Our network customers need an indoor, floor-standing power cabinet that turns three-phase mains into -48 V DC for a base station and keeps its batteries charged.
The rectifiers travel separately and are pushed in on site.

1. Output: 600 A installed, up to 57 V, continuous, in a room of up to 40 °C.
2. It takes our standard rectifier: 3 kW, 50 A, 230 V single-phase, 96% efficient, 84.5 x 42 x 330 mm, 1.7 kg, with fans blowing front to rear. Its rear card edge needs 100 N to plug in.
3. Rectifiers are exchanged live from the front, without tools, with any doors shut.
4. Two mains feeds, 380 to 415 V with neutral. They must never both be on.
5. Two battery strings of 400 A each.
6. Ordinary loads: twelve up to 80 A and ten up to 25 A, 350 A together. Priority loads: six up to 25 A.
7. On battery, ordinary loads drop at about 44 V, priority loads at about 43 V.
8. Crews carry size 00 fuse links (250 N to pull) and breakers for 35 mm rail.
9. Mains and site earth arrive through the floor, DC cables from overhead. Lugs are M12 for batteries, M10 for earth, M8 or M6 for loads.
10. At most 700 wide, 500 deep and 1,800 mm high. Cabinets stand on both sides; warm air may leave at the rear.
11. At most 120 kg on its pallet, without rectifiers.
12. A pallet truck, 540 mm over its forks and 85 mm high when lowered, must lift it.
13. Held by M10 floor anchors, it withstands a 250 N push at the top.
14. IP20 with doors shut; doors open at least 100°.
15. Readings on the cabinet; alarms by contacts and RS-485.
16. 2,000 a year, mid-priced: cost matters, but so does ten years unattended.

We cut, fold, weld, machine and coat metal, and wire cabinets. Suppliers cover castings, extrusions, mouldings, springs, electronics, timber and switchgear.

# The design

**What the brief works out to**

- Rectifiers: 600 A / 50 A = 12.
- Heat: 36 kW x (1/0.96 - 1) = 1,500 W. At a 15 K rise this needs 1,500 / (1.2 x 1,005 x 15) = 0.083 m³/s, or 83 l/s.
- Mains: 3,000 / 0.96 / 219 V = 14.3 A for each rectifier at the lowest voltage. Four on a phase make 57 A.
- Anchors: a 250 N push at 1,600 mm, on two anchors 355 mm from the tipping edge, pulls each with 250 x 1,600 / 355 / 2 = 563 N. This ignores the cabinet's weight.

**Design decisions**

1. **Twelve rectifiers in two open rows.** A bay takes 86.5 mm, so six need 519 mm and fit a 600 mm cabinet. At the permitted 700 mm, seven would fit between the posts, but twelve would still need two rows. The rows stand between two doors, not behind one. A door over them would have to be opened for each exchange and would restrict the fans' intake.

2. **Mains low, DC high.** Each supply stays near its own cables. The mains row is behind the lower door at 640 mm. The shelves start at 895 mm, and DC distribution is behind the upper door. A plain panel covers the neutral block and bay wiring between them.

3. **A bay that guides and earths first.** Each bay is 85.5 x 43 mm clear, which gives the rectifier 0.5 mm a side and 1 mm in height. Two earthed guide pins reach 20 mm beyond the connector's nose, so earth makes first. They stand below the bay's middle, so an inverted rectifier does not go home. The connector floats 1.5 mm to take up the remaining error.

4. **Straight-through air.** Each connector plate has six 10.5 x 23 mm vents a bay. Both plates together have 17,400 mm² open, so air passes at 4.8 m/s. The rear panel has 2,240 holes of 5 mm, 44,000 mm² in all, for 1.9 m/s. The sides stay closed because of the neighbours.

5. **Copper bars for 600 A.** The risers and main bars are 50 x 6 mm, 300 mm² before holes.
   - The most heavily loaded section is at the riser's pair of 10.5 mm holes: (50 - 21) x 6 = 174 mm², or 3.4 A/mm² if all 600 A crossed there.
   - Each shelf bar is 21 x 6 mm. Its riser joins between the second and third terminals from one end, so no section carries more than four rectifiers, 200 A.
   - Shelf bars and risers get epoxy powder, with bare laps. The two poles on a shelf are only 5 mm apart.

6. **Load shedding without holding power.** A 400 A contactor feeds the ordinary loads and a 200 A one the priority loads. Both latch magnetically. Two coils held at 20 W each would take 40 W from the batteries until the first loads drop; these need only a pulse.

7. **One rocker over two mains handles.** A changeover switch would still need separate overcurrent protection. Two 100 A four-pole breakers protect and switch. Three-pole ones would leave the neutrals of both feeds connected, which can put a voltage on a feeder that is off. With the fourth poles, 2 x 27 = 54 mm, the mains row has no room for the surge arrester, 4 x 18 = 72 mm wide, which sits on its own rail at 310 mm. A 72 mm rocker lies over their handles, with pegs 29 mm either side of its pivot. Raising one handle pushes the other down. It needs no power.

8. **A folded frame.** Each 1.5 mm steel wall includes its front and rear posts. The left wall is the right one upside down. The base is 2.5 mm because it takes the anchor pull; in 1.5 mm its bending stress would be 2.8 times as high. Cross rails are 2.5 mm channels. A 250 N fuse pull at midspan causes about 78 MPa; a flat 60 x 2.5 mm strip would see 514 MPa and yield.

9. **Doors close to their neighbours.** The hinge edge swings out 3.3 mm, so the side gap is 4.5 mm. The bolt overlaps the post by 3.5 mm and slides 5 mm, clearing it by 1.5 mm. The same finger then pulls the door open.

10. **A controller on the upper door.** Its display, keys and lamps are visible with the door shut. It is to read bus voltage, battery shunts, fuses and breakers, and to report by relay contacts and an isolated RS-485 port.

**Making it at 2,000 a year**

- Frame, panels and doors: DC01 sheet, laser cut or turret punched, folded and powder coated. Earth points are masked.
- Shelves and cross rails: galvanised DX51D, punched or laser cut and folded, with no coating. Tapped collars save loose nuts.
- Dividers: 20,000 a year justify a blanking die. Their tabs fold over to tie floor, lid and connector plate.
- Bars: laser-cut copper, tinned. Self-clinching nuts let the installer bolt lugs from the front.
- Latch pull and bolt: moulded PA6. Bezel: moulded ABS. All three need even walls and draft.
- Rocker: laser cut, stepped in a press tool, then coated after its pegs are welded on.
- Pallet: pine and plywood, sawn, routed and drilled.
- Bought: breakers, fuses and bases, contactors, shunts, surge arrester, drawer connectors, guide pins, insulators, DIN rails, grommets, terminals and fasteners.

**Assembly**

1. Weld and coat the frame; bolt it to the pallet through its floor-anchor holes.
2. Build both shelves with connectors and bars, join them with two cheeks, slide them in and screw them down.
3. Fit the positive bar and risers from the rear, before the cross rails.
4. Fit rails, contactors, earth bar, fuse bases, breakers and interlock.
5. Fit the remaining bars, shunts, combs and fuse links; complete the wiring and tie in the spare fuses (not drawn yet).
6. Fit the plain panel, finished doors and rear panel.
7. Test earth, insulation and load.

**Check against the brief**

1. Output: twelve 50 A bays, each 2.85 of 3 kW at 57 V, met. Bar temperature in a 40 °C room is to be tested.
2. Rectifier: size met, with the clearances above. Plugging at 100 N and airflow are to be tested.
3. Exchange: front access with doors shut, met. Live insertion, and the catches that save tools, are to be tested.
4. Feeds: the handles pass near mid-throw. That both breakers are open there is to be tested. Each breaker switches its feed's neutral with the phases.
5. Batteries: 500 A fuses and shunts for 400 A strings, met by rating; for heat see 6.
6. Loads: twelve 100 A fuses, ten 32 A breakers and six priority breakers, met by rating. The contactors cover both totals, 350 and 150 A. Close together in a 40 °C room, fuses and breakers carry less; the makers' derating must be worked through before release.
7. Shedding voltages: the board's coil drivers and measuring circuit must still be designed, then tested.
8. Spares: size 00 bases for the loads and 35 mm rails, met. The two battery links are a larger type and the controller's five lead fuses a smaller one, which crews don't carry, so each cabinet must hold two spares of each, in a bag on the feeders' tie rod behind the lower door. Bag and spares aren't in the model yet. Rail strength: 78 MPa, against a yield of about 140 MPa at the least, met.
9. Cables: floor and top entries, and lugs on bars, fuses and earth, met. The 16 load breakers take bare ends, not lugs; the buyer must be asked whether that suits the crews. There are 14 M6 and 14 M8 returns, so two breaker loads must use M8.
10. Size: 600 wide, about 424 deep with rectifiers in, 1,602 mm high over the top grommets, within 700 x 500 x 1,800 mm; met.
11. Mass: estimated at 97 kg with pallet and spare fuses; to be weighed.
12. Pallet truck: 560 mm between runners for 540 mm, and 100 mm high for 85 mm, met.
13. Push: 563 N an anchor; bending of the base is to be tested.
14. IP20: the shelf lids are closed. Windows of 50 x 100 mm would open from an empty upper bay into the DC compartment, and blanks would leave a bay open during each exchange. The widest way out of an empty bay is now a 10.5 mm vent, too narrow for the 12 mm test finger. To be tested with bays empty and filled, as is bar temperature under closed lids. Doors open 112° where 100° is asked, met.
15. Readings and alarms: display, terminals and sense leads are drawn. The board's measuring circuit, relays and RS-485 driver must still be designed, then tested.
16. Volume: the processes suit 2,000 a year. Price and ten-year life: not costed and to be tested.

**Trade-offs still open**

- Loose on its pallet with rectifiers in, the cabinet may tip at an estimated 135 N push at the top. It must be anchored before they go in. Without them it tips more easily still, so it must be strapped upright in transit and steadied by a second person on the pallet truck. A pallet deeper than 500 mm would help, if the buyer allows it: to be asked.
- The doors have no stay. More than an estimated 30 N on the edge of a fully open door begins to bend its hinges. Each door needs a stay.
- The upper door clears the shelf lip by 2.7 mm. Hinge play alone can use 0.8 x 525 / 430 = 1.0 mm of that; weld tolerances must be set to fit the rest.

design.py (build123d, millimetres) builds the pieces and their assembly, and ends with product, the parts list, where each made piece names the folder of its shop programs. Its other words: bodies: what moves as one, the first standing still; joins: how the copies of a body hold; joints: a tree, each at 0 in the pose drawn; stops: copies that meet at the end of a range; followers: pushed along until they touch; springs: their two ends; cables: drawn only; order: each copy with the way it comes from, and how far; show: about six seconds of the product at work; pushed: stays until it is moved on; carries: the load of its use; yearly: how many are made in a year; spec: the ratings, loads, sizes and flows of such a product. Part 1 of 3:

FILE: design.py
"""Floor-standing -48 V, 600 A telecom power cabinet with twelve empty rectifier bays, on its pallet."""
from math import cos, radians, sin
from build123d import *

# Frame. Heights count from the cabinet's underside, depths from its front face.
WIDTH, HEIGHT = 600, 1600
DEPTH = 400
T_FRAME, T_PANEL, T_SHELF, T_BRACKET, T_RAIL, T_BASE, T_SEAT = 1.5, 1.2, 1, 2, 2.5, 2.5, 3
POST, RETURN, SILL = 28, 20, 50
OPEN, INSIDE = WIDTH / 2 - POST, WIDTH / 2 - T_FRAME
COLLAR = {T_FRAME: 1.4, T_RAIL: 2}  # height of the tapped collars
FLATS, WASHERS, LOCK_WASHER = {6: 10, 8: 13, 10: 16, 12: 18}, 3, 1
CLINCH = {3: (4.2, 6.3, 1.5), 4: (5.4, 7.9, 2), 5: (6.4, 8.7, 2), 6: (8.7, 11, 4), 8: (10.5, 12.7, 5.5), 12: (17, 20.5, 8.5)}  # self-clinching nuts: hole, body, height
CLEAR = {3: 3.4, 4: 4.5, 5: 5.5, 6: 6.6, 8: 9, 10: 11, 12: 13.5}
ANCHORS = [(x, y) for x in (-230, 230) for y in (45, 355)]  # M10 floor anchors: the cabinet is bolted down before it is used, and by the same holes to its pallet
ENTRY_D, ENTRIES = 60, [(-85 + 75 * i, y) for i in range(5) for y in (80, 155)]  # in the top, over the load terminals and over their returns
CABLE_ENTRY_D, BATTERY_ENTRY_Y = 40, (85, 143)  # one for each battery cable, straight over its terminal
FEED_ENTRIES, FEED_ROD_Z = [(x, 105) for x in (0, 85, 170)], 250  # in the base, for both mains feeders and the site earth, which are tied to a rod
REAR_SCREWS = [(s * (OPEN + POST / 2), z) for s in (-1, 1) for z in range(-760, 761, 380)]
VENT_D, VENT_PITCH, VENT_COLUMNS, VENT_ROWS, VENT_Z = 5, 7, 80, 28, 930  # exhaust field
VENT_STEP = VENT_PITCH * cos(radians(30))
UPRIGHT_X, UPRIGHT_PITCH, RAIL_Y, RAIL_DEEP, REAR_Y = 257, 30, 125, 18, 371  # depths
ENDS = [(-UPRIGHT_X, 0), (UPRIGHT_X, 0)]
CORNERS = [(x, s * UPRIGHT_PITCH / 2) for x, _ in ENDS for s in (-1, 1)]
ROD_D, ROD_L, ROD_FLAT = 6, 540, 26
RUNNER, BOARD, DECK = (60, 456, 100), (680, 100, 18), (630, 420, 9)
PALLET_H = RUNNER[2] + BOARD[2] + DECK[2]
BOARD_Y = (DEPTH - RUNNER[1] + BOARD[1]) / 2
STRAP_X, STRAP_W, STRAP_DEEP = 165, 35, 6
RUNNER_X, SCREW_PAIR = (BOARD[0] - RUNNER[0]) / 2, [(-8, -20), (8, 20)]
BOARD_SCREWS = [(s * RUNNER_X + x, y) for s in (-1, 1) for x, y in SCREW_PAIR]
PILOTS, PILOT_D, PILOT_DEEP = [(x, y + s * (DEPTH / 2 - BOARD_Y)) for x, y in SCREW_PAIR for s in (-1, 1)], 3, 36
BOLT_HOLE, BOARD_BOLTS, DECK_BOLTS = CLEAR[10], [(x, y - BOARD_Y) for x, y in ANCHORS[::2]], [(x, y - DEPTH / 2) for x, y in ANCHORS]
RECESS_D, RECESS_DEEP, DECK_HOLE, DECK_ENTRIES = 26, 6, 45, [(x, y - DEPTH / 2) for x, y in FEED_ENTRIES]  # room for the bolts' heads and the base's grommets

# Doors, hinges, latches
GAP, DOOR_DEEP, SWING = 3, 18, 112
SIDE_GAP = 4.5  # a door's hinge edge swings out toward the post as it opens
DOOR_W = 2 * (OPEN - SIDE_GAP)
DOORS = {"upper": (1027, HEIGHT - SILL - GAP), "lower": (SILL + GAP, 743)}
PLAIN, PLAIN_W = (746, 894), 2 * (OPEN - 1.2)
PLAIN_SEAT, PLAIN_SCREW_X, PLAIN_SCREW_Z, BRACKET_HOLES = 28, 225, 735, (-60, 60)  # two screws behind the lower door
PLAIN_PINS = [(-100, 4.8), (100, 4.8)]  # they hook the plain panel's top behind the lower shelf
HINGE_X, HINGE_Y, HINGE_END, LEAF_H, SEAT_H, PIN_D, PIN_HOLE = -258, 10, 45, 39, 47, 5, 5.4
LATCH_X, PULL_W, PULL_H, CUP = 253.5, 26, 46, (18, 38, 13)
LATCH_TRAVEL, BOLT_Z, BOLT_T, BOLT_H = 5, -20.7, 2.5, 47
LATCH_SCREWS, SPRING_X, SPRING_L = [(0, -10), (0, 10)], -10, 22
SPRING_D, SPRING_WIRE, SPRING_FREE = 7.5, 0.7, 28
STRAP_Z, STRAP_DOOR_X, STUD_Y, STUD_FOOT = 120, -190, 62, 2.5  # earth straps, above each door's lower edge
HARNESS_X, STRAP_CLAMP_X = -120, -212  # cable clamps on the doors
T_BADGE, BADGES = 1, {"Large badge": (-190, 1472, 62, 50), "Small badge": (190, 1465, 62, 36)}

# Controller, about the middle of its bezel
DISPLAY_Z, BEZEL, BEZEL_WALL = 1205, (98, 44, 7), 1.8
BEZEL_SCREWS, BOSS_DEEP = [(-43, 0), (43, 0)], 5.8
LCD, LCD_WINDOW = (-8.5, 4.5), (35, 22)
KEYS, KEY_W, KEY_TRAVEL = [(x, y) for y in (10, -1) for x in (19, 30)], 7, 0.3
LAMPS = {"Run lamp": (-33, 12), "Warning lamp": (-33, 5), "Alarm lamp": (-33, -2)}
PCB, PCB_R, PCB_V, PCB_Z, STANDOFF, SPACER = (150, 166, 2), 2, 57, -11.2, 10, 20
PCB_SCREWS, PCB_HOLE = [(x, y) for x in (-66, 66) for y in (-19, 112)], 3.7
TERMINAL_PITCH, TERMINAL_V, PLUG_END = 3.5, 132, 21
TERMINALS = {"Supply terminal": (53, 8), "Sense terminal": (10, 13), "Probe terminal": (-19, 2), "Port terminal": (-36, 3), "Alarm terminal": (-58, 6)}  # x, ways
BARRIER, ISLAND_W = 6, 12  # bare board round the isolated RS-485 port, and the width of its copper
COVER, COVER_V = (160, 162, 32), 48

# Rectifier shelves: the maker's own bay, for a module of 84.5 x 42 x 330
SHELF_Z, SHELF_PITCH, BAY_PITCH, FLOOR_Z, BAY_H = 895, 64, 86.5, 20, 43
SHELVES = [SHELF_Z, SHELF_Z + SHELF_PITCH]
BAYS = [(i - 2.5) * BAY_PITCH for i in range(6)]
DIVIDERS = [x + BAY_PITCH / 2 for x in BAYS[:-1]]
SHELF_X, SKIRT_Z = 3 * BAY_PITCH - T_SHELF / 2, 2
BAY_DEEP, SHELF_DEEP, TAB_Y, TAB_L, TAB_FOLD, TAB_R = 320, 342, (25, 160, 295), 10, 4, 0.3
LIP_L, LIP_ANGLE = 5, 15  # the lid's flared mouth
STRIP_SCREWS = [(x, 10) for x in DIVIDERS[::2]]
FLOOR_SCREWS, PLATE_SCREWS = [(60, 9), (280, 9)], [(333, 50)]
FOOT_X, FOOT_Y, FOOT_SCREWS = 246, 175, (-110, 110)
NOSE, NOSE_Z, FLOAT, SOCKET_W, SOCKET_Y = (48, 9, 10), 28, 1.5, 60, 345
SOCKET_X, MAINS_Z, GUIDE_X = {"negative": -15, "positive": -24}, (10, 22), (-31, 31)  # its DC terminals, line and neutral, and its guide pins
BAY_VENT, BAY_VENT_PITCH, BAY_VENT_Z = (10.5, 23), 13, 48.5  # too narrow for a finger
SHELF_BAR_H, SHELF_BARS = 21, {"negative": (-110, 35), "positive": (71, 9)}  # the riser's x, the bar's height

# DC distribution: (x, v) as seen from the front, v above MID_Z; lifts stand before the rails
MID_Z, ROW_TOP, ROW_MID, ROW_LOW = 1227, 180, -15, -90
T_BAR, BAR_W, BAR_R, LIFT, PAIR = 6, 50, 8, 25, (-12, 12)
POLE, WIDE_POLE, DIN_W, DIN_H = 18, 27, 35, 7.5  # IEC 60715 rail, 35 x 7.5
TERMINAL_FLOOR, CAGE, PIVOT_V, PIVOT_Z, THROW = 28, (26, 33), -9, 66, 40  # an 18 mm pole's terminal cage is 7 x 7, for 25 mm2
PRIORITY_X = [-131 + POLE * i for i in range(6)]
LOAD_X = [-73 + POLE * i for i in range(10)]
T_COMB, TOOTH_W, COMB_BACK, COMB_SCREW = 2, 6, (42, 60), 53  # from the middle of the breakers
COMBS = {"Priority comb": (PRIORITY_X, ROW_TOP, -1, (-122, -86, -50)), "Load comb": (LOAD_X, ROW_LOW, 1, (-55, -10, 44, 80))}  # teeth, row, side, screws
FUSE_PITCH, FUSE_SPAN, BASE_SCREWS = 35, 50, (-12.5, 12.5)  # IEC 60269-2 size 00
BATTERY_SPAN = 75  # telecom power fuses: at 80 V they are much smaller than IEC 60269-2 links of the same current
TOP_FUSES = [(-12 + FUSE_PITCH * i, ROW_TOP) for i in range(8)]
LOW_FUSES = [(120 + FUSE_PITCH * i, ROW_LOW) for i in range(4)]
BATTERY_FUSES = [(-212, ROW_TOP), (-162, ROW_TOP)]
BATTERY_ENTRIES = [(x, y) for x, _ in BATTERY_FUSES for y in BATTERY_ENTRY_Y]
SHUNT_V, SHUNT_SPAN, SHUNT_PAIR = 44, 28, (-10, 10)
SMALL_K, LARGE_K = (-81, 53, 42, 35), (8, 58, 54, 40)  # contactors of the priority and the other loads: x, v, body, half span of the lugs
COIL_BACK, COIL_SCREWS, BRACKET_SCREWS = -70, (-10, 10), [(-65, ROW_MID), (10, ROW_MID)]
NEGATIVE_FEET = [(-187, -10), (-35, -10)]
LINK_X, LINK_V = 235, (-17, 104)
POSITIVE_V, POSITIVE_FOOT_V, ROD_V = 265, 255, 315
RETURN_X = [-132 + 20 * i for i in range(9)] + [110 + 20 * i for i in range(5)]
SMALL_RETURNS, LARGE_RETURNS = [(x, -13) for x in RETURN_X], [(x + 10, 12) for x in RETURN_X]  # M6 and M8, one for each of the 28 loads
BATTERY_RETURNS, BOND = [(x, 20) for x, _ in BATTERY_FUSES], (222, -8)  # M12
POSITIVE_Y = RAIL_Y + 2 * T_RAIL + COLLAR[T_RAIL] + LIFT
RISER_Y = SOCKET_Y + 2 * T_BAR
RISER_V = {"negative": -10, "positive": POSITIVE_V}

# AC distribution
AC_Z, REAR_Z, EARTH_Z, SURGE_Z = 640, 820, 470, FEED_ROD_Z + 2 * UPRIGHT_PITCH
SINGLE_X = [-268 + POLE * i for i in range(13)]
LOCK_X, LOCK_V, LOCK_W, LOCK_H, LOCK_TILT, LOCK_SWING = 68, -2.5, 6, 85.5, 15, 17.7
MAINS_X = [LOCK_X + s * (LOCK_W + 4 * WIDE_POLE) / 2 for s in (-1, 1)]
AUX_X, GUARD_X, ARRESTER_X = 183.5, 224, 224  # the arrester hangs under its breaker, on a rail of its own
LOCK_B, LOCK_TAP, LOCK_DRILL, POST_SCREWS = 40, 8, 10, (-15, 15)
PEG_X, PEG_D, PEG_L = 29, 6, 8  # one rides on the tip of each mains handle, so that they pass each other near mid-throw, with both breakers open
ROCKER, ROCKER_STEP, STEP_X, HEAD_D, HEAD_H, HEAD_SLOT = (72, 14, 3), 2, (9, 13), 12, 3, 1.5
SHOULDER_D, SHOULDER_L, THREAD_L, RELIEF = 5.5, 3.8, 6.5, (2.3, 1.5)
DIN_RAILS = {"Priority DIN rail": (-140, -30), "Load DIN rail": (-240, 100), "Left DIN rail": (-285, 64), "Right DIN rail": (72, 285), "Neutral DIN rail": (-270, 270), "Arrester DIN rail": (-270, 270)}
DIN_SCREW_END, DIN_SCREW_X, END_CLAMP = 40, 230, 6
NEUTRAL_X, NEUTRAL, NEUTRAL_WAYS, NEUTRAL_PITCH = 170, (120, 44, 45), 13, 8.5  # behind the plain panel
EARTH_FEET, EARTH_STUDS, BOND_STUDS = (-110, 110), (-85, 90), (-35, 0, 35, 70)  # downward: M6 for the shelves and the arrester; M10 for the positive pole, each feeder and the site earth
POSITIVE_LUG, NEGATIVE_LUG = (235, 14), (-222, -10)  # the controller's supply
LUG_LIFT = 3  # a lug's cranked barrel holds its wire so far off the bar and its edge
FUSE_BLOCK, LEAD_FUSE_Y, LEAD_FUSE_Z, FUSE_WAYS, BLOCK_SCREWS = (30, 76, 12), 80, 1275, range(-22, 23, 11), [(0, -33), (0, 33)]  # on the left wall, behind the post

UP, DOWN, FRONT, REAR, LEFT, RIGHT = (0, 0, 1), (0, 0, -1), (0, -1, 0), (0, 1, 0), (-1, 0, 0), (1, 0, 0)
ON, UNDER = (Align.CENTER, Align.CENTER, Align.MIN), (Align.CENTER, Align.CENTER, Align.MAX)


# ---------------------------------------------------------------- features, used inside a BuildPart
def bent(plane, points, t, start, end, r=None):
    """A folded strip along the plane's normal. The points are the corners of one face; the metal lies on their left."""
    r, face = r or t, [Vector(*p) for p in points]
    left = [Vector(a.Y - b.Y, b.X - a.X).normalized() for a, b in zip(face, face[1:])]
    back = [p + t * n for p, n in zip(face, [left[0], *[(m + n) / (1 + m.dot(n)) for m, n in zip(left, left[1:])], left[-1]])]
    with BuildSketch(plane.offset(start)) as section:
        Polygon(*face, *back[::-1], align=None)
        for p, q, m, n in zip(face[1:], back[1:], left, left[1:]):
            outer, inner = (p, q) if m.cross(n).Z > 0 else (q, p)
            fillet(section.vertices().sort_by_distance(inner)[0], r)
            fillet(section.vertices().sort_by_distance(outer)[0], r + t)
    extrude(section.sketch, end - start, dir=plane.z_dir)


def tray(w, h, deep, t, sides=None):
    """A face in z = 0 with four flanges toward -z and open corners; the left and right ones may be deeper."""
    for plane, a, b, z in ((Plane.XZ, w / 2, h / 2, sides or deep), (Plane.YZ, h / 2, w / 2, deep)):
        bent(plane, [(a, -z), (a, 0), (-a, 0), (-a, -z)], t, 2 * t - b, b - 2 * t)


def block(x0, x1, y0, y1, z0, z1, mode=Mode.ADD):
    with Locations(((x0 + x1) / 2, (y0 + y1) / 2, (z0 + z1) / 2)):
        Box(abs(x1 - x0), abs(y1 - y0), abs(z1 - z0), mode=mode)


def pierce(plane, points, w, h=None, depth=None):
    """Round holes, or windows of w x h: through all, or to a depth under the plane."""
    with BuildSketch(plane) as holes:
        with Locations(*points):
            Rectangle(w, h) if h else Circle(w / 2)
    extrude(holes.sketch, -(depth or HEIGHT), both=not depth, mode=Mode.SUBTRACT)


def collars(plane, points, d, t):
    """Tapped collars, drawn out of the far side of a sheet whose near side lies in the plane."""
    with BuildSketch(plane) as rims:
        with Locations(*points):
            Circle((d + t) / 2)
    extrude(rims.sketch, -t - COLLAR[t])
    pierce(plane, points, d, depth=t + COLLAR[t])


def soften(part, z, r):
    """Rounds all edges at the height z."""
    fillet(part.edges().filter_by_position(Axis.Z, z - 0.1, z + 0.1), r)


def hinge_heights(door):
    return DOORS[door][0] + HINGE_END, DOORS[door][1] - HINGE_END


def middle(span):
    return sum(span) / 2


def din_screws(name):
    x0, x1 = DIN_RAILS[name]
    return [(max(x0 + DIN_SCREW_END, -DIN_SCREW_X), 0), (min(x1 - DIN_SCREW_END, DIN_SCREW_X), 0)]


def poles(count, pitch):
    return [(i - (count - 1) / 2) * pitch for i in range(count)]


# ---------------------------------------------------------------- pallet
def make_runner():
    with BuildPart() as p:
        Box(*RUNNER, align=UNDER)
        pierce(Plane.XY, PILOTS, PILOT_D, depth=PILOT_DEEP)
    return p.part


def make_pallet_board():
    with BuildPart() as p:
        Box(*BOARD, align=UNDER)
        pierce(Plane.XY.offset(STRAP_DEEP - BOARD[2]), [(-STRAP_X, 0), (STRAP_X, 0)], STRAP_W, BOARD[1], STRAP_DEEP)
        pierce(Plane.XY, BOARD_BOLTS, BOLT_HOLE)
        pierce(Plane.XY.offset(RECESS_DEEP - BOARD[2]), BOARD_BOLTS, RECESS_D, depth=RECESS_DEEP)
        with Locations(*BOARD_SCREWS):
            CounterSinkHole(CLEAR[5] / 2, 5, counter_sink_angle=90)
    return p.part


def make_deck():
    with BuildPart() as p:
        Box(*DECK, align=UNDER)
        pierce(Plane.XY, DECK_BOLTS, BOLT_HOLE)
        pierce(Plane.XY, DECK_ENTRIES, DECK_HOLE)
    return p.part


# ---------------------------------------------------------------- frame
def make_side_wall():
    """The right wall; the left one is the same piece upside down."""
    with BuildPart() as p:
        section = [(-POST, RETURN), (-POST, 0), (0, 0), (0, DEPTH), (-POST, DEPTH), (-POST, DEPTH - RETURN)]
        bent(Plane.XY, section, T_FRAME, -HEIGHT / 2, HEIGHT / 2)
        collars(Plane.ZX.offset(DEPTH), [(z, x - WIDTH / 2) for x, z in REAR_SCREWS if x > 0], 4, T_FRAME)
    return p.part


def make_pan(holes, t):
    """Base or top: its sills stand between the posts, its wings reach into them."""
    with BuildPart() as p:
        section = [(RETURN, SILL), (0, SILL), (0, 0), (DEPTH, 0), (DEPTH, SILL), (DEPTH - RETURN, SILL)]
        bent(Plane.YZ, section, t, -OPEN, OPEN)
        block(-INSIDE, INSIDE, 2 * t, DEPTH - 2 * t, 0, t)
        slots = [(s * (OPEN + 1), y) for s in (-1, 1) for y in (0, DEPTH)]
        pierce(Plane.XY, slots, 2, 2 * RETURN + 2)
        for d, points in holes.items():
            pierce(Plane.XY, points, d)
    return p.part


def make_base():
    return make_pan({14: ANCHORS, CABLE_ENTRY_D: FEED_ENTRIES}, T_BASE)


def make_top():
    """It is fitted upside down."""
    return make_pan({ENTRY_D: [(-x, y) for x, y in ENTRIES], CABLE_ENTRY_D: [(-x, y) for x, y in BATTERY_ENTRIES]}, T_FRAME)


def wall_angle(x, length, t):
    """An angle whose leg lies on the right wall, about the line of holes at x."""
    bent(Plane.XZ, [(INSIDE - x, -25), (INSIDE - x, 0), (-12, 0)], t, -length / 2, length / 2)


def make_upright(count=15):
    with BuildPart() as p:
        wall_angle(UPRIGHT_X, count * UPRIGHT_PITCH, T_RAIL)
        collars(Plane.XY, [(0, v) for v in poles(count, UPRIGHT_PITCH)], 6, T_RAIL)
    return p.part


def make_short_upright():
    return make_upright(3)


def make_shelf_rail():
    with BuildPart() as p:
        wall_angle(FOOT_X, 290, T_BRACKET)
        pierce(Plane.XY, [(0, y) for y in FOOT_SCREWS], CLEAR[6])
    return p.part


def make_rear_panel():
    w, h = WIDTH - 8, HEIGHT - 8
    with BuildPart() as p:
        holes = [(x, VENT_Z - HEIGHT / 2 + v + i % 2 * VENT_PITCH / 2) for i, x in enumerate(poles(VENT_COLUMNS, VENT_STEP)) for v in poles(VENT_ROWS, VENT_PITCH)]
        wires = [Wire.make_circle(d / 2, Plane((*q, 0))) for d, points in ((VENT_D, holes), (CLEAR[5], REAR_SCREWS)) for q in points]
        add(Solid.extrude(Face(Wire.make_rect(w, h), wires), (0, 0, -T_PANEL)), clean=False)
    return p.part


def make_plain_panel():
    """Its side flanges bear on the brackets, and two tabs reach down to the screws."""
    h, screw = (PLAIN[1] - PLAIN[0]) / 2, PLAIN_SCREW_Z - middle(PLAIN)
    with BuildPart() as p:
        tray(PLAIN_W, 2 * h, RETURN, T_PANEL, PLAIN_SEAT)
        for x in (-PLAIN_SCREW_X, PLAIN_SCREW_X):
            bent(Plane.YZ, [(screw - 9, -PLAIN_SEAT), (T_PANEL - h, -PLAIN_SEAT), (T_PANEL - h, -RETURN)], T_PANEL, x - 12, x + 12)
            pierce(Plane.XY, [(x, screw)], 6)
    return p.part


def make_panel_bracket():
    with BuildPart() as p:
        wall_angle(PLAIN_SCREW_X, 140, T_FRAME)
        collars(Plane.XY, [(0, v) for v in BRACKET_HOLES], 4, T_FRAME)
    return p.part


def make_tie_rod():
    """A rod for cable ties, with both ends hammered flat to one side."""
    with BuildPart() as p:
        end = ROD_L / 2 - ROD_FLAT
        with BuildSketch(Plane.YZ.offset(end - 1.2 * ROD_D)):
            with Locations((0, ROD_D / 2)):
                Circle(ROD_D / 2)
        extrude(amount=1.2 * ROD_D - end)
        with BuildSketch(Plane.YZ.offset(end - 1.2 * ROD_D)):
            with Locations((0, ROD_D / 2)):
                Circle(ROD_D / 2)
        with BuildSketch(Plane.YZ.offset(end)):
            with Locations((0, 0.2 * ROD_D)):
                Rectangle(1.96 * ROD_D, 0.4 * ROD_D)
        loft()
        block(end, ROD_L / 2, -0.98 * ROD_D, 0.98 * ROD_D, 0, 0.4 * ROD_D)
        pierce(Plane.XY, [(UPRIGHT_X, 0)], CLEAR[6])
        mirror(about=Plane.YZ)
    return p.part


# ---------------------------------------------------------------- doors
def make_door(door):
    z, h = middle(DOORS[door]), DOORS[door][1] - DOORS[door][0]
    with BuildPart() as p:
        tray(DOOR_W, h, DOOR_DEEP, T_PANEL)
        pierce(Plane.XY, [(-DOOR_W / 2, v - z) for v in hinge_heights(door)], 4 * T_PANEL, SEAT_H + 4)
        pierce(Plane.XY, [(LATCH_X - LATCH_TRAVEL / 2, 0)], CUP[0] + LATCH_TRAVEL, CUP[1] + 1)
        if door == "upper":
            pierce(Plane.XY, [(0, DISPLAY_Z - z + LCD[1])], 74, 30)
            pierce(Plane.XY, [(x, DISPLAY_Z - z + v) for x, v in BEZEL_SCREWS], 2.8)
    return p.part


def make_upper_door():
    return make_door("upper")


def make_lower_door():
    return make_door("lower")

def make_hinge_seat():
    """Welded to the left wall; its two ears reach round the door's edge to the pin."""
    wall, web, h = -INSIDE - HINGE_X, 16, SEAT_H / 2
    with BuildPart() as p:
        bent(Plane.XY, [(wall, web + 30), (wall, web), (11, web)], T_SEAT, 2 * T_SEAT - h, h - 2 * T_SEAT)
        bent(Plane.YZ, [(12, -h), (web + T_SEAT, -h), (web + T_SEAT, h), (12, h)], T_SEAT, -3, 11)
        with BuildSketch(Plane.XY.offset(-h), Plane.XY.offset(h - T_SEAT)) as ears:
            Polygon((-3, 12), (-5.5, 2), (-5.5, -5.5), (5.5, -5.5), (11, 12), align=None)
            fillet(ears.vertices().group_by(Axis.Y)[0], 4)
        extrude(amount=T_SEAT, dir=UP)
        pierce(Plane.XY, [(0, 0)], PIN_HOLE)
    return p.part

def make_hinge_leaf():
    skin, h = T_PANEL - HINGE_Y, LEAF_H / 2
    with BuildPart() as p:
        bent(Plane.YZ, [(5.5, h), (skin, h), (skin, -h), (5.5, -h)], T_FRAME, -5.5, 22)
        pierce(Plane.XY, [(0, 0)], PIN_HOLE)
    return p.part


def make_door_stop():
    with BuildPart() as p:
        bent(Plane.XY, [(-56, 0), (0, 0), (0, 30)], T_BRACKET, -24, 24)
    return p.part


def make_latch_pull():
    """The finger cup: it slides in the door's cut-out, which its flange covers."""
    w, h, deep = CUP
    with BuildPart() as p:
        with BuildSketch():
            with Locations((-1.5, 0)):
                RectangleRounded(PULL_W, PULL_H, 2)
        extrude(amount=1.5)
        with BuildSketch():
            RectangleRounded(w, h, 2)
        extrude(amount=-deep, taper=1)
        with BuildSketch(Plane.XY.offset(-deep)):
            with Locations(*LATCH_SCREWS):
                Circle(2.9)
        extrude(amount=BOLT_Z + deep, taper=1)
        soften(p, -deep, 0.4)
        with BuildSketch(Plane.XY.offset(1.5)):
            RectangleRounded(w - 3, h - 3, 1)
        extrude(amount=-deep, taper=1, mode=Mode.SUBTRACT)
        soften(p, 1.5 - deep, 0.6)
        with Locations(*[(x, y, BOLT_Z) for x, y in LATCH_SCREWS]):
            Cylinder(1.15, 7.8, align=ON, mode=Mode.SUBTRACT)
    return p.part


def make_latch_bolt():
    """Screwed behind the cup: two legs run on the door's skin, a ribbed, ramped nose catches the post, a tongue carries the spring."""
    back, tip = BOLT_Z - BOLT_T, OPEN + 3.5 - LATCH_X
    with BuildPart() as p:
        block(SPRING_X, 10, -BOLT_H / 2, BOLT_H / 2, back, BOLT_Z)
        block(SPRING_X - SPRING_L - 6, SPRING_X, -2.5, 2.5, back, BOLT_Z)
        block(10, tip, -9, 9, back, BOLT_Z)
        with BuildSketch(Plane.XY.offset(BOLT_Z)):
            with Locations(*[(0, y) for y in poles(2, BOLT_H - BOLT_T)]):
                Rectangle(20, BOLT_T)
        extrude(amount=-BOLT_Z - T_PANEL - 0.6, taper=1)
        with BuildSketch(Plane.XY.offset(back)):
            with Locations(*[(middle((SPRING_X + 1, tip)), y) for y in (-5.5, 5.5)]):
                Rectangle(tip - SPRING_X - 1, 2)
        extrude(amount=-6, taper=1)
        with BuildSketch(Plane.XZ):
            Polygon((tip, BOLT_Z - 1), (tip - 7, BOLT_Z - 11), (tip, BOLT_Z - 11), align=None)
        extrude(amount=10, both=True, mode=Mode.SUBTRACT)
        pierce(Plane.XY, LATCH_SCREWS, 3.2)
    return p.part


def make_spring_seat():
    with BuildPart() as p:
        bent(Plane.XZ, [(0, -26), (0, 0), (-16, 0)], T_FRAME, -9, 9)
        pierce(Plane.YZ, [(0, -26)], 6.2, 16)
    return p.part


def make_latch_spring():
    return make_ring(SPRING_D, SPRING_D - 2 * SPRING_WIRE, SPRING_L)


def make_badge(name):
    with BuildPart() as p:
        with BuildSketch():
            RectangleRounded(*BADGES[name][2:], 2)
        extrude(amount=T_BADGE)
    return p.part


# ---------------------------------------------------------------- controller
def make_bezel():
    w, h, high = BEZEL
    with BuildPart() as p:
        with BuildSketch():
            RectangleRounded(w, h, 4)
        extrude(amount=high, taper=3)
        fillet(p.edges().group_by(Axis.Z)[-1], 1.5)
        with BuildSketch():
            RectangleRounded(w - 2 * BEZEL_WALL, h - 2 * BEZEL_WALL, 4 - BEZEL_WALL)
        extrude(amount=high - BEZEL_WALL, taper=3, mode=Mode.SUBTRACT)
        with Locations(*BEZEL_SCREWS):
            Cone(2.3, 2.4, high - BEZEL_WALL, align=ON)
            Cylinder(0.85, BOSS_DEEP, align=ON, mode=Mode.SUBTRACT)
        soften(p, high - BEZEL_WALL, 0.5)
        with BuildSketch():
            with Locations(LCD):
                RectangleRounded(*LCD_WINDOW, 0.8)
            with Locations(*KEYS):
                RectangleRounded(KEY_W + 1.4, KEY_W + 1.4, 0.8)
        extrude(amount=high, mode=Mode.SUBTRACT)
        pierce(Plane.XY, LAMPS.values(), 4.2)
    return p.part


def make_controller_board():
    with BuildPart() as p:
        with BuildSketch():
            with Locations((0, PCB_V)):
                RectangleRounded(*PCB[:2], PCB_R)
        extrude(amount=PCB[2])
        pierce(Plane.XY, PCB_SCREWS, PCB_HOLE)
    return p.part


def make_controller_cover():
    """Its short top flange lets the board's terminals out."""
    w, h, deep = COVER
    with BuildPart() as p:
        tray(w, h, deep, T_PANEL)
        block(-w / 2, w / 2, h / 2 - T_PANEL, h / 2, -SPACER + 1, -deep, Mode.SUBTRACT)
        pierce(Plane.XY, [(x, v - COVER_V) for x, v in PCB_SCREWS], 4)
    return p.part


def make_display():
    glass = BEZEL[2] - BEZEL_WALL - 0.5 - PCB_Z
    with BuildPart() as p:
        Box(40, 27, glass, align=ON)
        Box(LCD_WINDOW[0] - 1.4, LCD_WINDOW[1] - 1.4, glass + 2, align=ON)
    return p.part


def make_key_switch():
    with BuildPart() as p:
        Box(6, 6, 5, align=ON)
        block(-2.3, 2.3, -2.3, 2.3, 3 - KEY_TRAVEL, 4, Mode.SUBTRACT)
        pierce(Plane.XY.offset(5), [(0, 0)], 3.1, 3.1, 1)
    return p.part


def make_key():
    top = BEZEL[2] + 1 - PCB_Z
    with BuildPart() as p:
        block(-2.25, 2.25, -2.25, 2.25, 3, 4)
        block(-1.5, 1.5, -1.5, 1.5, 4, top)
        block(-KEY_W / 2, KEY_W / 2, -KEY_W / 2, KEY_W / 2, top - 5, top)
        fillet(p.edges().group_by(Axis.Z)[-1], 0.8)
    return p.part


def make_lamp():
    """A 3 mm LED on its spacer."""
    with BuildPart() as p:
        Cylinder(2, BEZEL[2] - 4 - PCB_Z, align=ON)
        Cylinder(1.5, BEZEL[2] + 1 - PCB_Z, align=ON)
        fillet(p.edges().sort_by(Axis.Z)[-1], 1.4)
    return p.part


def make_terminal(name):  # header and plug as one piece
    ways = TERMINALS[name][1]
    with BuildPart() as p:
        block(-ways * TERMINAL_PITCH / 2 - 0.7, ways * TERMINAL_PITCH / 2 + 0.7, -1.2, PLUG_END, 0, 7.6)
        pierce(Plane.ZX.offset(PLUG_END), [(4, x) for x in poles(ways, TERMINAL_PITCH)], 2.4, 2.4, 4)
    return p.part


# ---------------------------------------------------------------- rectifier shelves, about the middle of their lower front edge
def divider_slots():
    pierce(Plane.XY, [(x, y) for x in DIVIDERS for y in TAB_Y], T_SHELF + 0.4, TAB_L + 1.2)


def make_shelf_floor():
    t, x = T_SHELF, SHELF_X
    with BuildPart() as p:
        bent(Plane.XZ, [(x, SKIRT_Z), (x, FLOOR_Z), (-x, FLOOR_Z), (-x, SKIRT_Z)], t, 2 * t - BAY_DEEP, -T_FRAME - 2 * t)
        bent(Plane.YZ, [(BAY_DEEP, SKIRT_Z), (BAY_DEEP, FLOOR_Z), (T_FRAME, FLOOR_Z), (T_FRAME, SKIRT_Z)], t, 2 * t - x, x - 2 * t)
        divider_slots()
        pierce(Plane.XY, [(x, 16) for x in BAYS], 16, 5)  # seats for the modules' catches
        pierce(Plane.XZ, STRIP_SCREWS, CLINCH[3][0])
        pierce(Plane.YZ, FLOOR_SCREWS, CLINCH[4][0])
    return p.part


def make_shelf_lid():
    t, x, top, root = T_SHELF, SHELF_X + T_SHELF, FLOOR_Z + BAY_H + T_SHELF, T_FRAME + LIP_L
    lip = (root - LIP_L * cos(radians(LIP_ANGLE)), top + LIP_L * sin(radians(LIP_ANGLE)))
    with BuildPart() as p:
        bent(Plane.XZ, [(x, SKIRT_Z), (x, top), (-x, top), (-x, SKIRT_Z)], t, -BAY_DEEP, -root - 2 * t)
        bent(Plane.YZ, [(root + 2 * t, top), (root, top), lip], t, 2 * t - x, x - 2 * t)
        divider_slots()
        pierce(Plane.YZ, FLOOR_SCREWS, 5)
    return p.part


def make_divider_blank():
    """Three tabs go through the floor, three through the lid and one through the connector plate."""
    tab = TAB_FOLD + 0.65
    with BuildPart() as p:
        with BuildSketch() as outline:
            with Locations((middle((3, BAY_DEEP)), 0)):
                Rectangle(BAY_DEEP - 3, BAY_H)
            with Locations(*[(y, 0) for y in TAB_Y]):
                Rectangle(TAB_L, BAY_H + 2 * (T_SHELF + tab))
            with Locations((BAY_DEEP, NOSE_Z - FLOOR_Z - BAY_H / 2)):
                Rectangle(2 * (T_FRAME + tab), TAB_L)
            fillet(outline.vertices(), 0.5)
        extrude(amount=T_SHELF)
    return p.part


def make_divider():
    """As clinched: its tabs are folded over, and tie floor, lid and connector plate together."""
    t, top, end, v = T_SHELF, BAY_H / 2 + T_SHELF, BAY_DEEP + T_FRAME, NOSE_Z - FLOOR_Z - BAY_H / 2
    with BuildPart() as p:
        add(make_divider_blank())
        block(0, end - TAB_R, TAB_R - top, top - TAB_R, 0, t, Mode.INTERSECT)
        for y in TAB_Y:
            bent(Plane.YZ, [(top, t + TAB_FOLD), (top, t), (top - 2, t)], t, y - TAB_L / 2, y + TAB_L / 2, TAB_R)
            bent(Plane.YZ, [(2 - top, t), (-top, t), (-top, t + TAB_FOLD)], t, y - TAB_L / 2, y + TAB_L / 2, TAB_R)
        bent(Plane.XZ, [(end, t + TAB_FOLD), (end, t), (end - 2, t)], t, -v - TAB_L / 2, TAB_L / 2 - v, TAB_R)
    return p.part


def make_shelf_strip():
    """It ends under the floor's rounded edge, which leads a module in."""
    with BuildPart() as p:
        block(0.5 - SHELF_X, SHELF_X - 0.5, SKIRT_Z, FLOOR_Z - 2 * T_SHELF, -T_FRAME, 0)
        pierce(Plane.XY, STRIP_SCREWS, 3.8)
    return p.part


def make_connector_plate():
    x = SHELF_X + T_SHELF
    with BuildPart() as p:
        bent(Plane.XY, [(-x, SHELF_DEEP - BAY_DEEP), (-x, 0), (x, 0), (x, SHELF_DEEP - BAY_DEEP)], T_FRAME, SKIRT_Z, FLOOR_Z + BAY_H - 0.3)
        pierce(Plane.XZ, [(x, NOSE_Z) for x in BAYS], NOSE[0] + 2 * FLOAT, NOSE[1] + 2 * FLOAT)
        pierce(Plane.XZ, [(x + d, NOSE_Z) for x in BAYS for d in GUIDE_X], CLEAR[4])
        pierce(Plane.XZ, [(x + d, BAY_VENT_Z) for x in BAYS for d in poles(6, BAY_VENT_PITCH)], *BAY_VENT)
        pierce(Plane.XZ, [(x, NOSE_Z) for x in DIVIDERS], T_FRAME, TAB_L + 1.2)
        pierce(Plane.XZ, STRIP_SCREWS, 3.8)
        collars(Plane.YZ.offset(x), [(y - BAY_DEEP, z) for y, z in PLATE_SCREWS], 4, T_FRAME)
        collars(Plane.ZY.offset(x), [(z, y - BAY_DEEP) for y, z in PLATE_SCREWS], 4, T_FRAME)
    return p.part


def make_right_cheek():
    """Ties both shelves, stands on the shelf rail, and closes the gap to the post with two ears."""
    t, ear = T_FRAME, PLAIN_W / 2 - SHELF_X - T_SHELF
    foot = FOOT_X - SHELF_X - T_SHELF
    with BuildPart() as p:
        for z in (0, SHELF_PITCH):
            bent(Plane.XY, [(0, SHELF_DEEP), (0, 0), (ear, 0)], t, z + 1.5, z + SHELF_PITCH - 1.5)
        block(0, t, 6, SHELF_DEEP, t, 2 * SHELF_PITCH - 1.5)
        bent(Plane.XZ, [(foot - 12, -t), (t, -t), (t, 10)], t, -FOOT_Y - 140, -FOOT_Y + 140)
        pierce(Plane.YZ, [(y, z + dz) for y, z in FLOOR_SCREWS + PLATE_SCREWS for dz in (0, SHELF_PITCH)], 5)
        collars(Plane.YX.offset(t), [(FOOT_Y + y, foot) for y in FOOT_SCREWS], 5, t)
    return p.part


def make_left_cheek():
    return mirror(make_right_cheek(), Plane.YZ)


def make_bay_connector():
    """Drawer connector: its card-edge nose floats in the housing, whose ears take the guide pins.
    The DC terminals are two M5 at its back; line and neutral plug into its left side."""
    w, h, long = NOSE
    deep, x = SOCKET_Y - BAY_DEEP - T_FRAME, SOCKET_X["negative"]
    with BuildPart() as p:
        block(-SOCKET_W / 2, SOCKET_W / 2, 3 - NOSE_Z, 8, -deep, 0)
        block(x - 7, x + 7, 0, 41 - NOSE_Z, -deep, 12 - deep)
        Box(2 * GUIDE_X[1] + 10, 13, 10, align=UNDER)
        Box(w, h, long, align=ON)
        pierce(Plane.XY.offset(long), [(0, 0)], w - 7, 1.8, long)
        chamfer(p.faces().sort_by(Axis.Z)[-1].inner_wires()[0].edges(), 2.5)
        pierce(Plane.XY, [(d, 0) for d in GUIDE_X], 4, depth=9)
        pierce(Plane.XY.offset(10 - deep), [(SOCKET_X[pole], z - NOSE_Z) for pole, (_, z) in SHELF_BARS.items()], 5, depth=10)
        pierce(Plane.ZY.offset(SOCKET_W / 2), [(7 - deep, z - NOSE_Z) for z in MAINS_Z], 5, 5, 2.5)
    return p.part


def make_guide_pin():
    """It screws the connector to the earthed plate. As earth pin it meets the module first, and its hexagon stops it;
    it stands below the bay's middle, so that a module upside down doesn't go home."""
    with BuildPart() as p:
        hexagon(8, 0, NOSE[2] - 1)
        Cylinder(2.5, 24, align=ON)
        with Locations((0, 0, 24)):
            Cone(2.5, 0.5, 5, align=ON)
        Cylinder(2, 8, align=UNDER)
    return p.part


# ---------------------------------------------------------------- busbars
def busbar(areas, holes):
    """A flat bar: rectangles (x0, x1, v0, v1), and holes by their diameter."""
    for area in areas:
        block(*area, 0, T_BAR)
    for d, points in holes.items():
        pierce(Plane.XY, points, d)


def riser_bolts(pole):
    return [(SHELF_BARS[pole][0] + d, RISER_V[pole]) for d in PAIR]


def shunt_bolts(side):
    return [(x + d, SHUNT_V + side * SHUNT_SPAN) for x, _ in BATTERY_FUSES for d in SHUNT_PAIR]


def lug(contactor, side):
    return contactor[0], contactor[1] + side * contactor[3]


def link_bolts(v):
    return [(LINK_X + d, v) for d in PAIR]


def comb_screws(name):
    _, row, side, screws = COMBS[name]
    return [(x, row + side * COMB_SCREW) for x in screws]


def make_shelf_bar(pole):
    with BuildPart() as p:
        busbar([(BAYS[0] + SOCKET_X[pole] - 12, BAYS[-1] + SOCKET_X[pole] + 12, -SHELF_BAR_H / 2, SHELF_BAR_H / 2)],
               {6: [(x, 0) for x, _ in riser_bolts(pole)] + [(x + SOCKET_X[pole], 0) for x in BAYS]})
    return p.part


def make_bar_spacer():
    with BuildPart() as p:
        busbar([(-BAR_W / 2, BAR_W / 2, -SHELF_BAR_H / 2, SHELF_BAR_H / 2)], {CLEAR[6]: [(d, 0) for d in PAIR]})
    return p.part


def make_riser(pole, reach, step, top):
    """Rises behind the shelves, steps forward by reach at v = step, and laps its bar from behind."""
    foot = SHELF_Z + SHELF_BARS[pole][1] - MID_Z
    with BuildPart() as p:
        bent(Plane.YZ, [(top, reach), (step, reach), (step, 0), (foot - 12, 0)], T_BAR, -BAR_W / 2, BAR_W / 2, BAR_R)
        pierce(Plane.XY, [(d, foot + z) for d in PAIR for z in (0, SHELF_PITCH)], 8)
        pierce(Plane.XY, [(d, RISER_V[pole]) for d in PAIR], CLINCH[8][0])
    return p.part


def make_negative_riser():
    return make_riser("negative", RISER_Y - RAIL_Y + LIFT, -49, 2)


def make_positive_riser():
    return make_riser("positive", RISER_Y - POSITIVE_Y - T_BAR, 213, POSITIVE_V + 23)


def make_positive_bar():
    """An ear lifts the battery returns clear of the fuses in front of them."""
    with BuildPart() as p:
        busbar([(-270, 270, -BAR_W / 2, BAR_W / 2), (BATTERY_RETURNS[0][0] - 22, BATTERY_RETURNS[1][0] + 22, 0, BATTERY_RETURNS[0][1] + 18)],
               {CLINCH[6][0]: SMALL_RETURNS + [POSITIVE_LUG], CLINCH[8][0]: LARGE_RETURNS, CLINCH[12][0]: BATTERY_RETURNS + [BOND],
                CLEAR[8]: [(x, 0) for x, _ in riser_bolts("positive")], CLEAR[6]: [(x, POSITIVE_FOOT_V - POSITIVE_V) for x, _ in ENDS]})
    return p.part


def make_negative_bar():
    with BuildPart() as p:
        busbar([(-234, 33, -21, 29)], {CLEAR[8]: shunt_bolts(-1) + riser_bolts("negative") + [lug(SMALL_K, -1), lug(LARGE_K, -1)],
                                       CLEAR[6]: NEGATIVE_FEET, CLINCH[6][0]: [NEGATIVE_LUG]})
    return p.part


def make_battery_bar():
    top = ROW_TOP - BATTERY_SPAN - SHUNT_V - SHUNT_SPAN
    with BuildPart() as p:
        busbar([(-21, 21, -12, top + 16)], {CLEAR[8]: [(d, 0) for d in SHUNT_PAIR], CLEAR[12]: [(0, top)]})
    return p.part


def make_priority_bar():
    with BuildPart() as p:
        busbar([(PRIORITY_X[0] - 4, PRIORITY_X[-1] + 4, 82, 137), (PRIORITY_X[0] - 4, -45, 77, 82)],
               {CLEAR[8]: [lug(SMALL_K, 1)], CLEAR[6]: [(-122, 90), (-122, 108), (-52, 110)], CLINCH[5][0]: comb_screws("Priority comb")})
    return p.part


def make_comb(name):
    """Screwed on the front of its bar; it draws out of the breakers' terminals without the bar."""
    teeth, row, side, _ = COMBS[name]
    near, far, tip = (row + side * v for v in (*COMB_BACK, TERMINAL_FLOOR + 1))
    with BuildPart() as p:
        block(teeth[0] - TOOTH_W / 2, teeth[-1] + TOOTH_W / 2, near, far, 0, T_COMB)
        for x in teeth:
            block(x - TOOTH_W / 2, x + TOOTH_W / 2, near, tip, 0, T_COMB)
        pierce(Plane.XY, comb_screws(name), CLEAR[6])
    return p.part


def make_upper_load_bar():
    with BuildPart() as p:
        busbar([(-27, LINK_X + BAR_W / 2, 87, 141), (45, 82, 68, 90)],
               {CLEAR[8]: [(x, v - FUSE_SPAN) for x, v in TOP_FUSES] + [lug(LARGE_K, 1)], CLINCH[8][0]: link_bolts(LINK_V[1]),
                CLEAR[6]: [(x, 101) for x in (54, 73, 107, 134)]})
    return p.part


def make_lower_load_bar():
    with BuildPart() as p:
        busbar([(103, LINK_X + BAR_W / 2, -51, -5), (38, 110, -48, -20), (LOAD_X[0] - 4, 40, -48, -26)],
               {CLEAR[8]: [(x, v + FUSE_SPAN) for x, v in LOW_FUSES], CLINCH[8][0]: link_bolts(LINK_V[0]), CLINCH[5][0]: comb_screws("Load comb")})
    return p.part


def make_load_link():
    with BuildPart() as p:
        busbar([(-BAR_W / 2, BAR_W / 2, LINK_V[0] - 12, LINK_V[1] + 14)], {CLEAR[8]: [(d, v) for d in PAIR for v in LINK_V]})
    return p.part


def make_link_sleeve():  # drawn as shrunk; it goes on wider
    with BuildPart() as p:
        block(-BAR_W / 2 - 0.8, BAR_W / 2 + 0.8, 13, 66, -0.8, T_BAR + 0.8)
        block(-BAR_W / 2, BAR_W / 2, 13, 66, 0, T_BAR, Mode.SUBTRACT)
    return p.part


def make_earth_bar():
    with BuildPart() as p:
        busbar([(-16, 16, -126, 126)], {12: [(0, v) for v in EARTH_FEET], 6: [(0, v) for v in EARTH_STUDS], 10: [(0, v) for v in BOND_STUDS]})
    return p.part

# ---------------------------------------------------------------- cross rails and switchgear, facing +z
def make_cross_rail(mounts, taps, tap=5, holes=(), high=60):
    h = high / 2
    with BuildPart() as p:
        bent(Plane.YZ, [(h, -RAIL_DEEP), (h, 0), (-h, 0), (-h, -RAIL_DEEP)], T_RAIL, -240, 240)
        block(-270, 270, 2 * T_RAIL - h, h - 2 * T_RAIL, -T_RAIL, 0)
        pierce(Plane.XY, mounts, 10, 7)
        collars(Plane.XY, taps, tap, T_RAIL)
        if holes:
            pierce(Plane.XY, holes, CLEAR[3])
    return p.part


def make_upper_rail():
    return make_cross_rail(CORNERS, [(x, d) for x, _ in BATTERY_FUSES + TOP_FUSES for d in BASE_SCREWS] + din_screws("Priority DIN rail"))


def make_middle_rail():
    return make_cross_rail(ENDS, [(x, v - ROW_MID) for x, v in NEGATIVE_FEET + BRACKET_SCREWS], 6, high=44)

def make_lower_rail():
    return make_cross_rail(CORNERS, [(x, d) for x, _ in LOW_FUSES for d in BASE_SCREWS] + din_screws("Load DIN rail"))


def make_mains_rail():
    return make_cross_rail(ENDS, din_screws("Left DIN rail") + din_screws("Right DIN rail"), holes=[(LOCK_X, LOCK_V + d) for d in POST_SCREWS])


def make_din_rail(name):
    """IEC 60715 top-hat rail, 35 x 7.5."""
    x0, x1 = DIN_RAILS[name]
    with BuildPart() as p:
        section = [(-DIN_W / 2, DIN_H - 1), (-13.5, DIN_H - 1), (-13.5, 0), (13.5, 0), (13.5, DIN_H - 1), (DIN_W / 2, DIN_H - 1)]
        bent(Plane.YZ, section, 1, (x0 - x1) / 2, (x1 - x0) / 2, 0.5)
        pierce(Plane.XY, [(x - middle((x0, x1)), v) for x, v in din_screws(name) + [q for q in ENDS if x0 < q[0] < x1]], CLEAR[6])
    return p.part


def rail_case(w, outline):
    """A case with a clip for the DIN rail; outline is its upper half, seen from the side."""
    slot = DIN_W / 2 + 0.1
    with BuildSketch(Plane.YZ) as side:
        Polygon((0, DIN_H), (slot, DIN_H), (slot, DIN_H - 1.1), (slot - 0.7, DIN_H - 1.1), (slot, 4), (slot, 2.5), *outline, align=None)
        mirror(about=Plane.YZ)
    extrude(side.sketch, w / 2 - 0.1, both=True)


def modular_case(count, pitch):
    """A DIN 43880 case with a screw terminal at each end of each pole."""
    rail_case(count * pitch, [(40, 2.5), (40, 52), (22.5, 52), (22.5, 70), (0, 70)])
    pierce(Plane.XY.offset(52), [(x, v) for x in poles(count, pitch) for v in (-32, 32)], pitch / 2.6, depth=4)
    for x in poles(count, pitch):
        for s in (-1, 1):
            block(x - pitch / 5, x + pitch / 5, s * TERMINAL_FLOOR, s * 40, *CAGE, Mode.SUBTRACT)


def make_breaker(count=1, pitch=POLE):
    with BuildPart() as p:
        modular_case(count, pitch)
        with Locations(*[(x, PIVOT_V, PIVOT_Z) for x in poles(count, pitch)]):
            Cylinder(7.2, 10.3, rotation=(0, 90, 0), mode=Mode.SUBTRACT)
            Cylinder(1.6, 14.4, rotation=(0, 90, 0), mode=Mode.SUBTRACT)
        if pitch == WIDE_POLE:
            pierce(Plane.XY.offset(70), [(x + 7, 3) for x in poles(count, pitch)], 5, 2.5, 1)  # windows that show the contacts' state
    return p.part


def make_toggle(count=1, pitch=POLE):
    """About its pivot, in the middle of its throw."""
    with BuildPart() as p:
        with Locations(*[(x, 0) for x in poles(count, pitch)]):
            Cylinder(7, 10, rotation=(0, 90, 0))
            Cylinder(1.5, 14, rotation=(0, 90, 0))
            Box(10, 4, 10, align=ON)
        half = poles(count, pitch)[-1] + (5 if count > 1 else pitch / 2 - 0.5)
        block(-half, half, -2, 2, 8, 16)
    return p.part


def make_auxiliary_contact():
    with BuildPart() as p:
        modular_case(1, POLE / 2)
    return p.part


def make_arrester():
    with BuildPart() as p:
        modular_case(4, POLE)
        pierce(Plane.XY.offset(70), [(x, 0) for x in poles(3, POLE)], 0.6, 45, 17)
        pierce(Plane.XY.offset(70), [(x, -15) for x in poles(4, POLE)], 9, 4, 1)
        block(21, 33, -46, -40, 8, 16)  # the plug of its remote contact
    return p.part


def make_end_clamp():
    with BuildPart() as p:
        rail_case(END_CLAMP, [(22, 2.5), (22, 30), (0, 30)])
    return p.part


def make_neutral_block():
    """Finger-safe: small terminals above for the bays, and three large ones below, one of them for the mains breakers' neutral."""
    w, h, high = NEUTRAL
    with BuildPart() as p:
        rail_case(w, [(h / 2, 2.5), (h / 2, high), (0, high)])
        for side, ways, cage in ((1, poles(NEUTRAL_WAYS, NEUTRAL_PITCH), 5), (-1, poles(3, w / 3), 10)):
            pierce(Plane.XY.offset(high), [(x, side * 14) for x in ways], cage, depth=6)
            for x in ways:
                block(x - cage / 2, x + cage / 2, side * 8, side * h / 2, LIFT - cage / 2, LIFT + cage / 2, Mode.SUBTRACT)
    return p.part


def make_comb_bar():
    with BuildPart() as p:
        half = len(SINGLE_X) * POLE / 2
        block(-half, half, 40, 54, 20, 50)
        for x in poles(len(SINGLE_X), POLE):
            block(x - 2.5, x + 2.5, TERMINAL_FLOOR + 1, 40, CAGE[1] - T_COMB, CAGE[1])
    return p.part


def make_interlock_post():
    with BuildPart() as p:
        Box(LOCK_W, LOCK_B, LOCK_H, align=ON)
        for end, points in ((Plane.XY.offset(LOCK_H), [(0, 0)]), (Plane.YX, [(d, 0) for d in POST_SCREWS])):
            pierce(end, points, 3, depth=LOCK_TAP)
            pierce(end, points, 2.5, depth=LOCK_DRILL)
    return p.part


def rocker_section():
    """The underside: both ends step down toward the handles."""
    half = [(STEP_X[0], 0), (STEP_X[1], -ROCKER_STEP), (ROCKER[0], -ROCKER_STEP)]
    return [(-x, z) for x, z in half[::-1]] + half


def make_rocker():
    length, w, t = ROCKER
    with BuildPart() as p:
        bent(Plane.XZ, rocker_section(), t, -w, w)
        with BuildSketch():
            SlotOverall(length, w)
            Circle(SHOULDER_D / 2 + 0.25, mode=Mode.SUBTRACT)
        extrude(amount=2 * t, both=True, mode=Mode.INTERSECT)
    return p.part


def make_weld_pin(d, length):
    with BuildPart() as p:
        Cylinder(d / 2, length, align=UNDER)
        Cylinder(d / 2 + 0.75, 0.8, align=UNDER)
    return p.part


def make_pivot_screw():
    with BuildPart() as p:
        Cylinder(HEAD_D / 2, HEAD_H, align=ON)
        Cylinder(SHOULDER_D / 2, SHOULDER_L, align=UNDER)
        with Locations((0, 0, -SHOULDER_L)):
            Cylinder(RELIEF[0] / 2, RELIEF[1], align=UNDER)
        with Locations((0, 0, -SHOULDER_L - RELIEF[1])):
            Cylinder(1.5, THREAD_L - RELIEF[1], align=UNDER)
        chamfer(p.edges().sort_by(Axis.Z)[0], 0.4)
        pierce(Plane.XY.offset(HEAD_H), [(0, 0)], HEAD_SLOT, HEAD_D, HEAD_SLOT)
    return p.part


def make_fuse_base(w=30, span=FUSE_SPAN, d=8, pad=20, clip=(26, 38), blade=15):
    """An insulating base with a terminal pad and a spring clip at each end."""
    end = span + 1.25 * d
    with BuildPart() as p:
        Box(w, 2 * end, 10, align=ON)
        for s in (-1, 1):
            block(-w / 2, w / 2, s * clip[0], s * end, 10, LIFT - 3)
            block(-pad / 2, pad / 2, s * clip[0], s * end, 10, LIFT)
            block(-d / 2 - 1, d / 2 + 1, s * clip[0], s * clip[1], LIFT, 47 + blade)
        block(-3, 3, -span, span, 45, 47 + blade, Mode.SUBTRACT)
        pierce(Plane.XY.offset(LIFT), [(0, -span), (0, span)], d, depth=d + 11)
        pierce(Plane.XY, [(0, v) for v in BASE_SCREWS], 7.5)
    return p.part


def make_battery_fuse_base():
    return make_fuse_base(40, BATTERY_SPAN, 12, 38, (35, 55), 25)


def make_fuse_link(w=28, body=49, blades=78.5, blade=15):
    """A ceramic body with two blades, and two lugs for the fuse handle."""
    end = body / 2
    with BuildPart() as p:
        block(-w / 2, w / 2, -end, end, 36, 78)
        fillet(p.edges().filter_by(Axis.Y), 3)
        block(-3, 3, -blades / 2, blades / 2, 45, 45 + blade)
        for s in (-1, 1):
            block(-3, 3, s * (end - 2), s * end, 78, 81)
            block(-5, 5, s * (end - 2), s * end, 81, 85)
    return p.part


def make_shunt():
    with BuildPart() as p:
        for s in (-1, 1):
            block(-20, 20, s * (SHUNT_SPAN - 12), s * (SHUNT_SPAN + 12), -12, 0)
        for z in (-4, -10):
            block(-18, 18, -SHUNT_SPAN, SHUNT_SPAN, z, z + 2)
        pierce(Plane.XY, [(d, s * SHUNT_SPAN) for d in SHUNT_PAIR for s in (-1, 1)], 8)
    return p.part


def make_contactor(size):
    """The contact chamber, with an M8 lug above and below."""
    w, span = size[2:]
    with BuildPart() as p:
        block(-w / 2, w / 2, -w / 2, w / 2, -12, 34)
        fillet(p.edges().filter_by(Axis.Z), 4)
        Cylinder(w / 4, 40, align=ON)
        block(-10, 10, -span - 10, span + 10, -12, 0)
        pierce(Plane.XY, [(0, -span), (0, span)], 8)
    return p.part


def make_coil(size, side):
    """The magnet behind a contactor, with its auxiliary switch at the side."""
    w = size[2]
    with BuildPart() as p:
        with Locations((0, 0, -12)):
            Cylinder(w / 2 - 2, -12 - COIL_BACK, align=UNDER)
        block(side * w / 2, side * (w / 2 + 18), -18, 18, -12, 15)
        block(0, side * (w / 2 + 18), -12, 12, -22, -12)
        pierce(Plane.XY.offset(COIL_BACK + 8), [(d, 0) for d in COIL_SCREWS], 5, depth=8)
    return p.part


def coil_screws():
    return [(x + d, v) for x, v, _, _ in (SMALL_K, LARGE_K) for d in COIL_SCREWS]


def make_contactor_bracket():
    """Screwed to the middle rail; it steps back to carry both contactors by their magnets."""
    back, step = LIFT + COIL_BACK - T_BRACKET, 9
    with BuildPart() as p:
        bent(Plane.YZ, [(ROW_MID - 10, 0), (step, 0), (step, back), (LARGE_K[1] + 14, back)], T_BRACKET, SMALL_K[0] - 23, LARGE_K[0] + 23)
        pierce(Plane.XY, [(NEGATIVE_FEET[1][0], ROW_MID)], 30, 32)
        pierce(Plane.XY, BRACKET_SCREWS, 7.5)
        pierce(Plane.XY, coil_screws(), CLEAR[6])
    return p.part
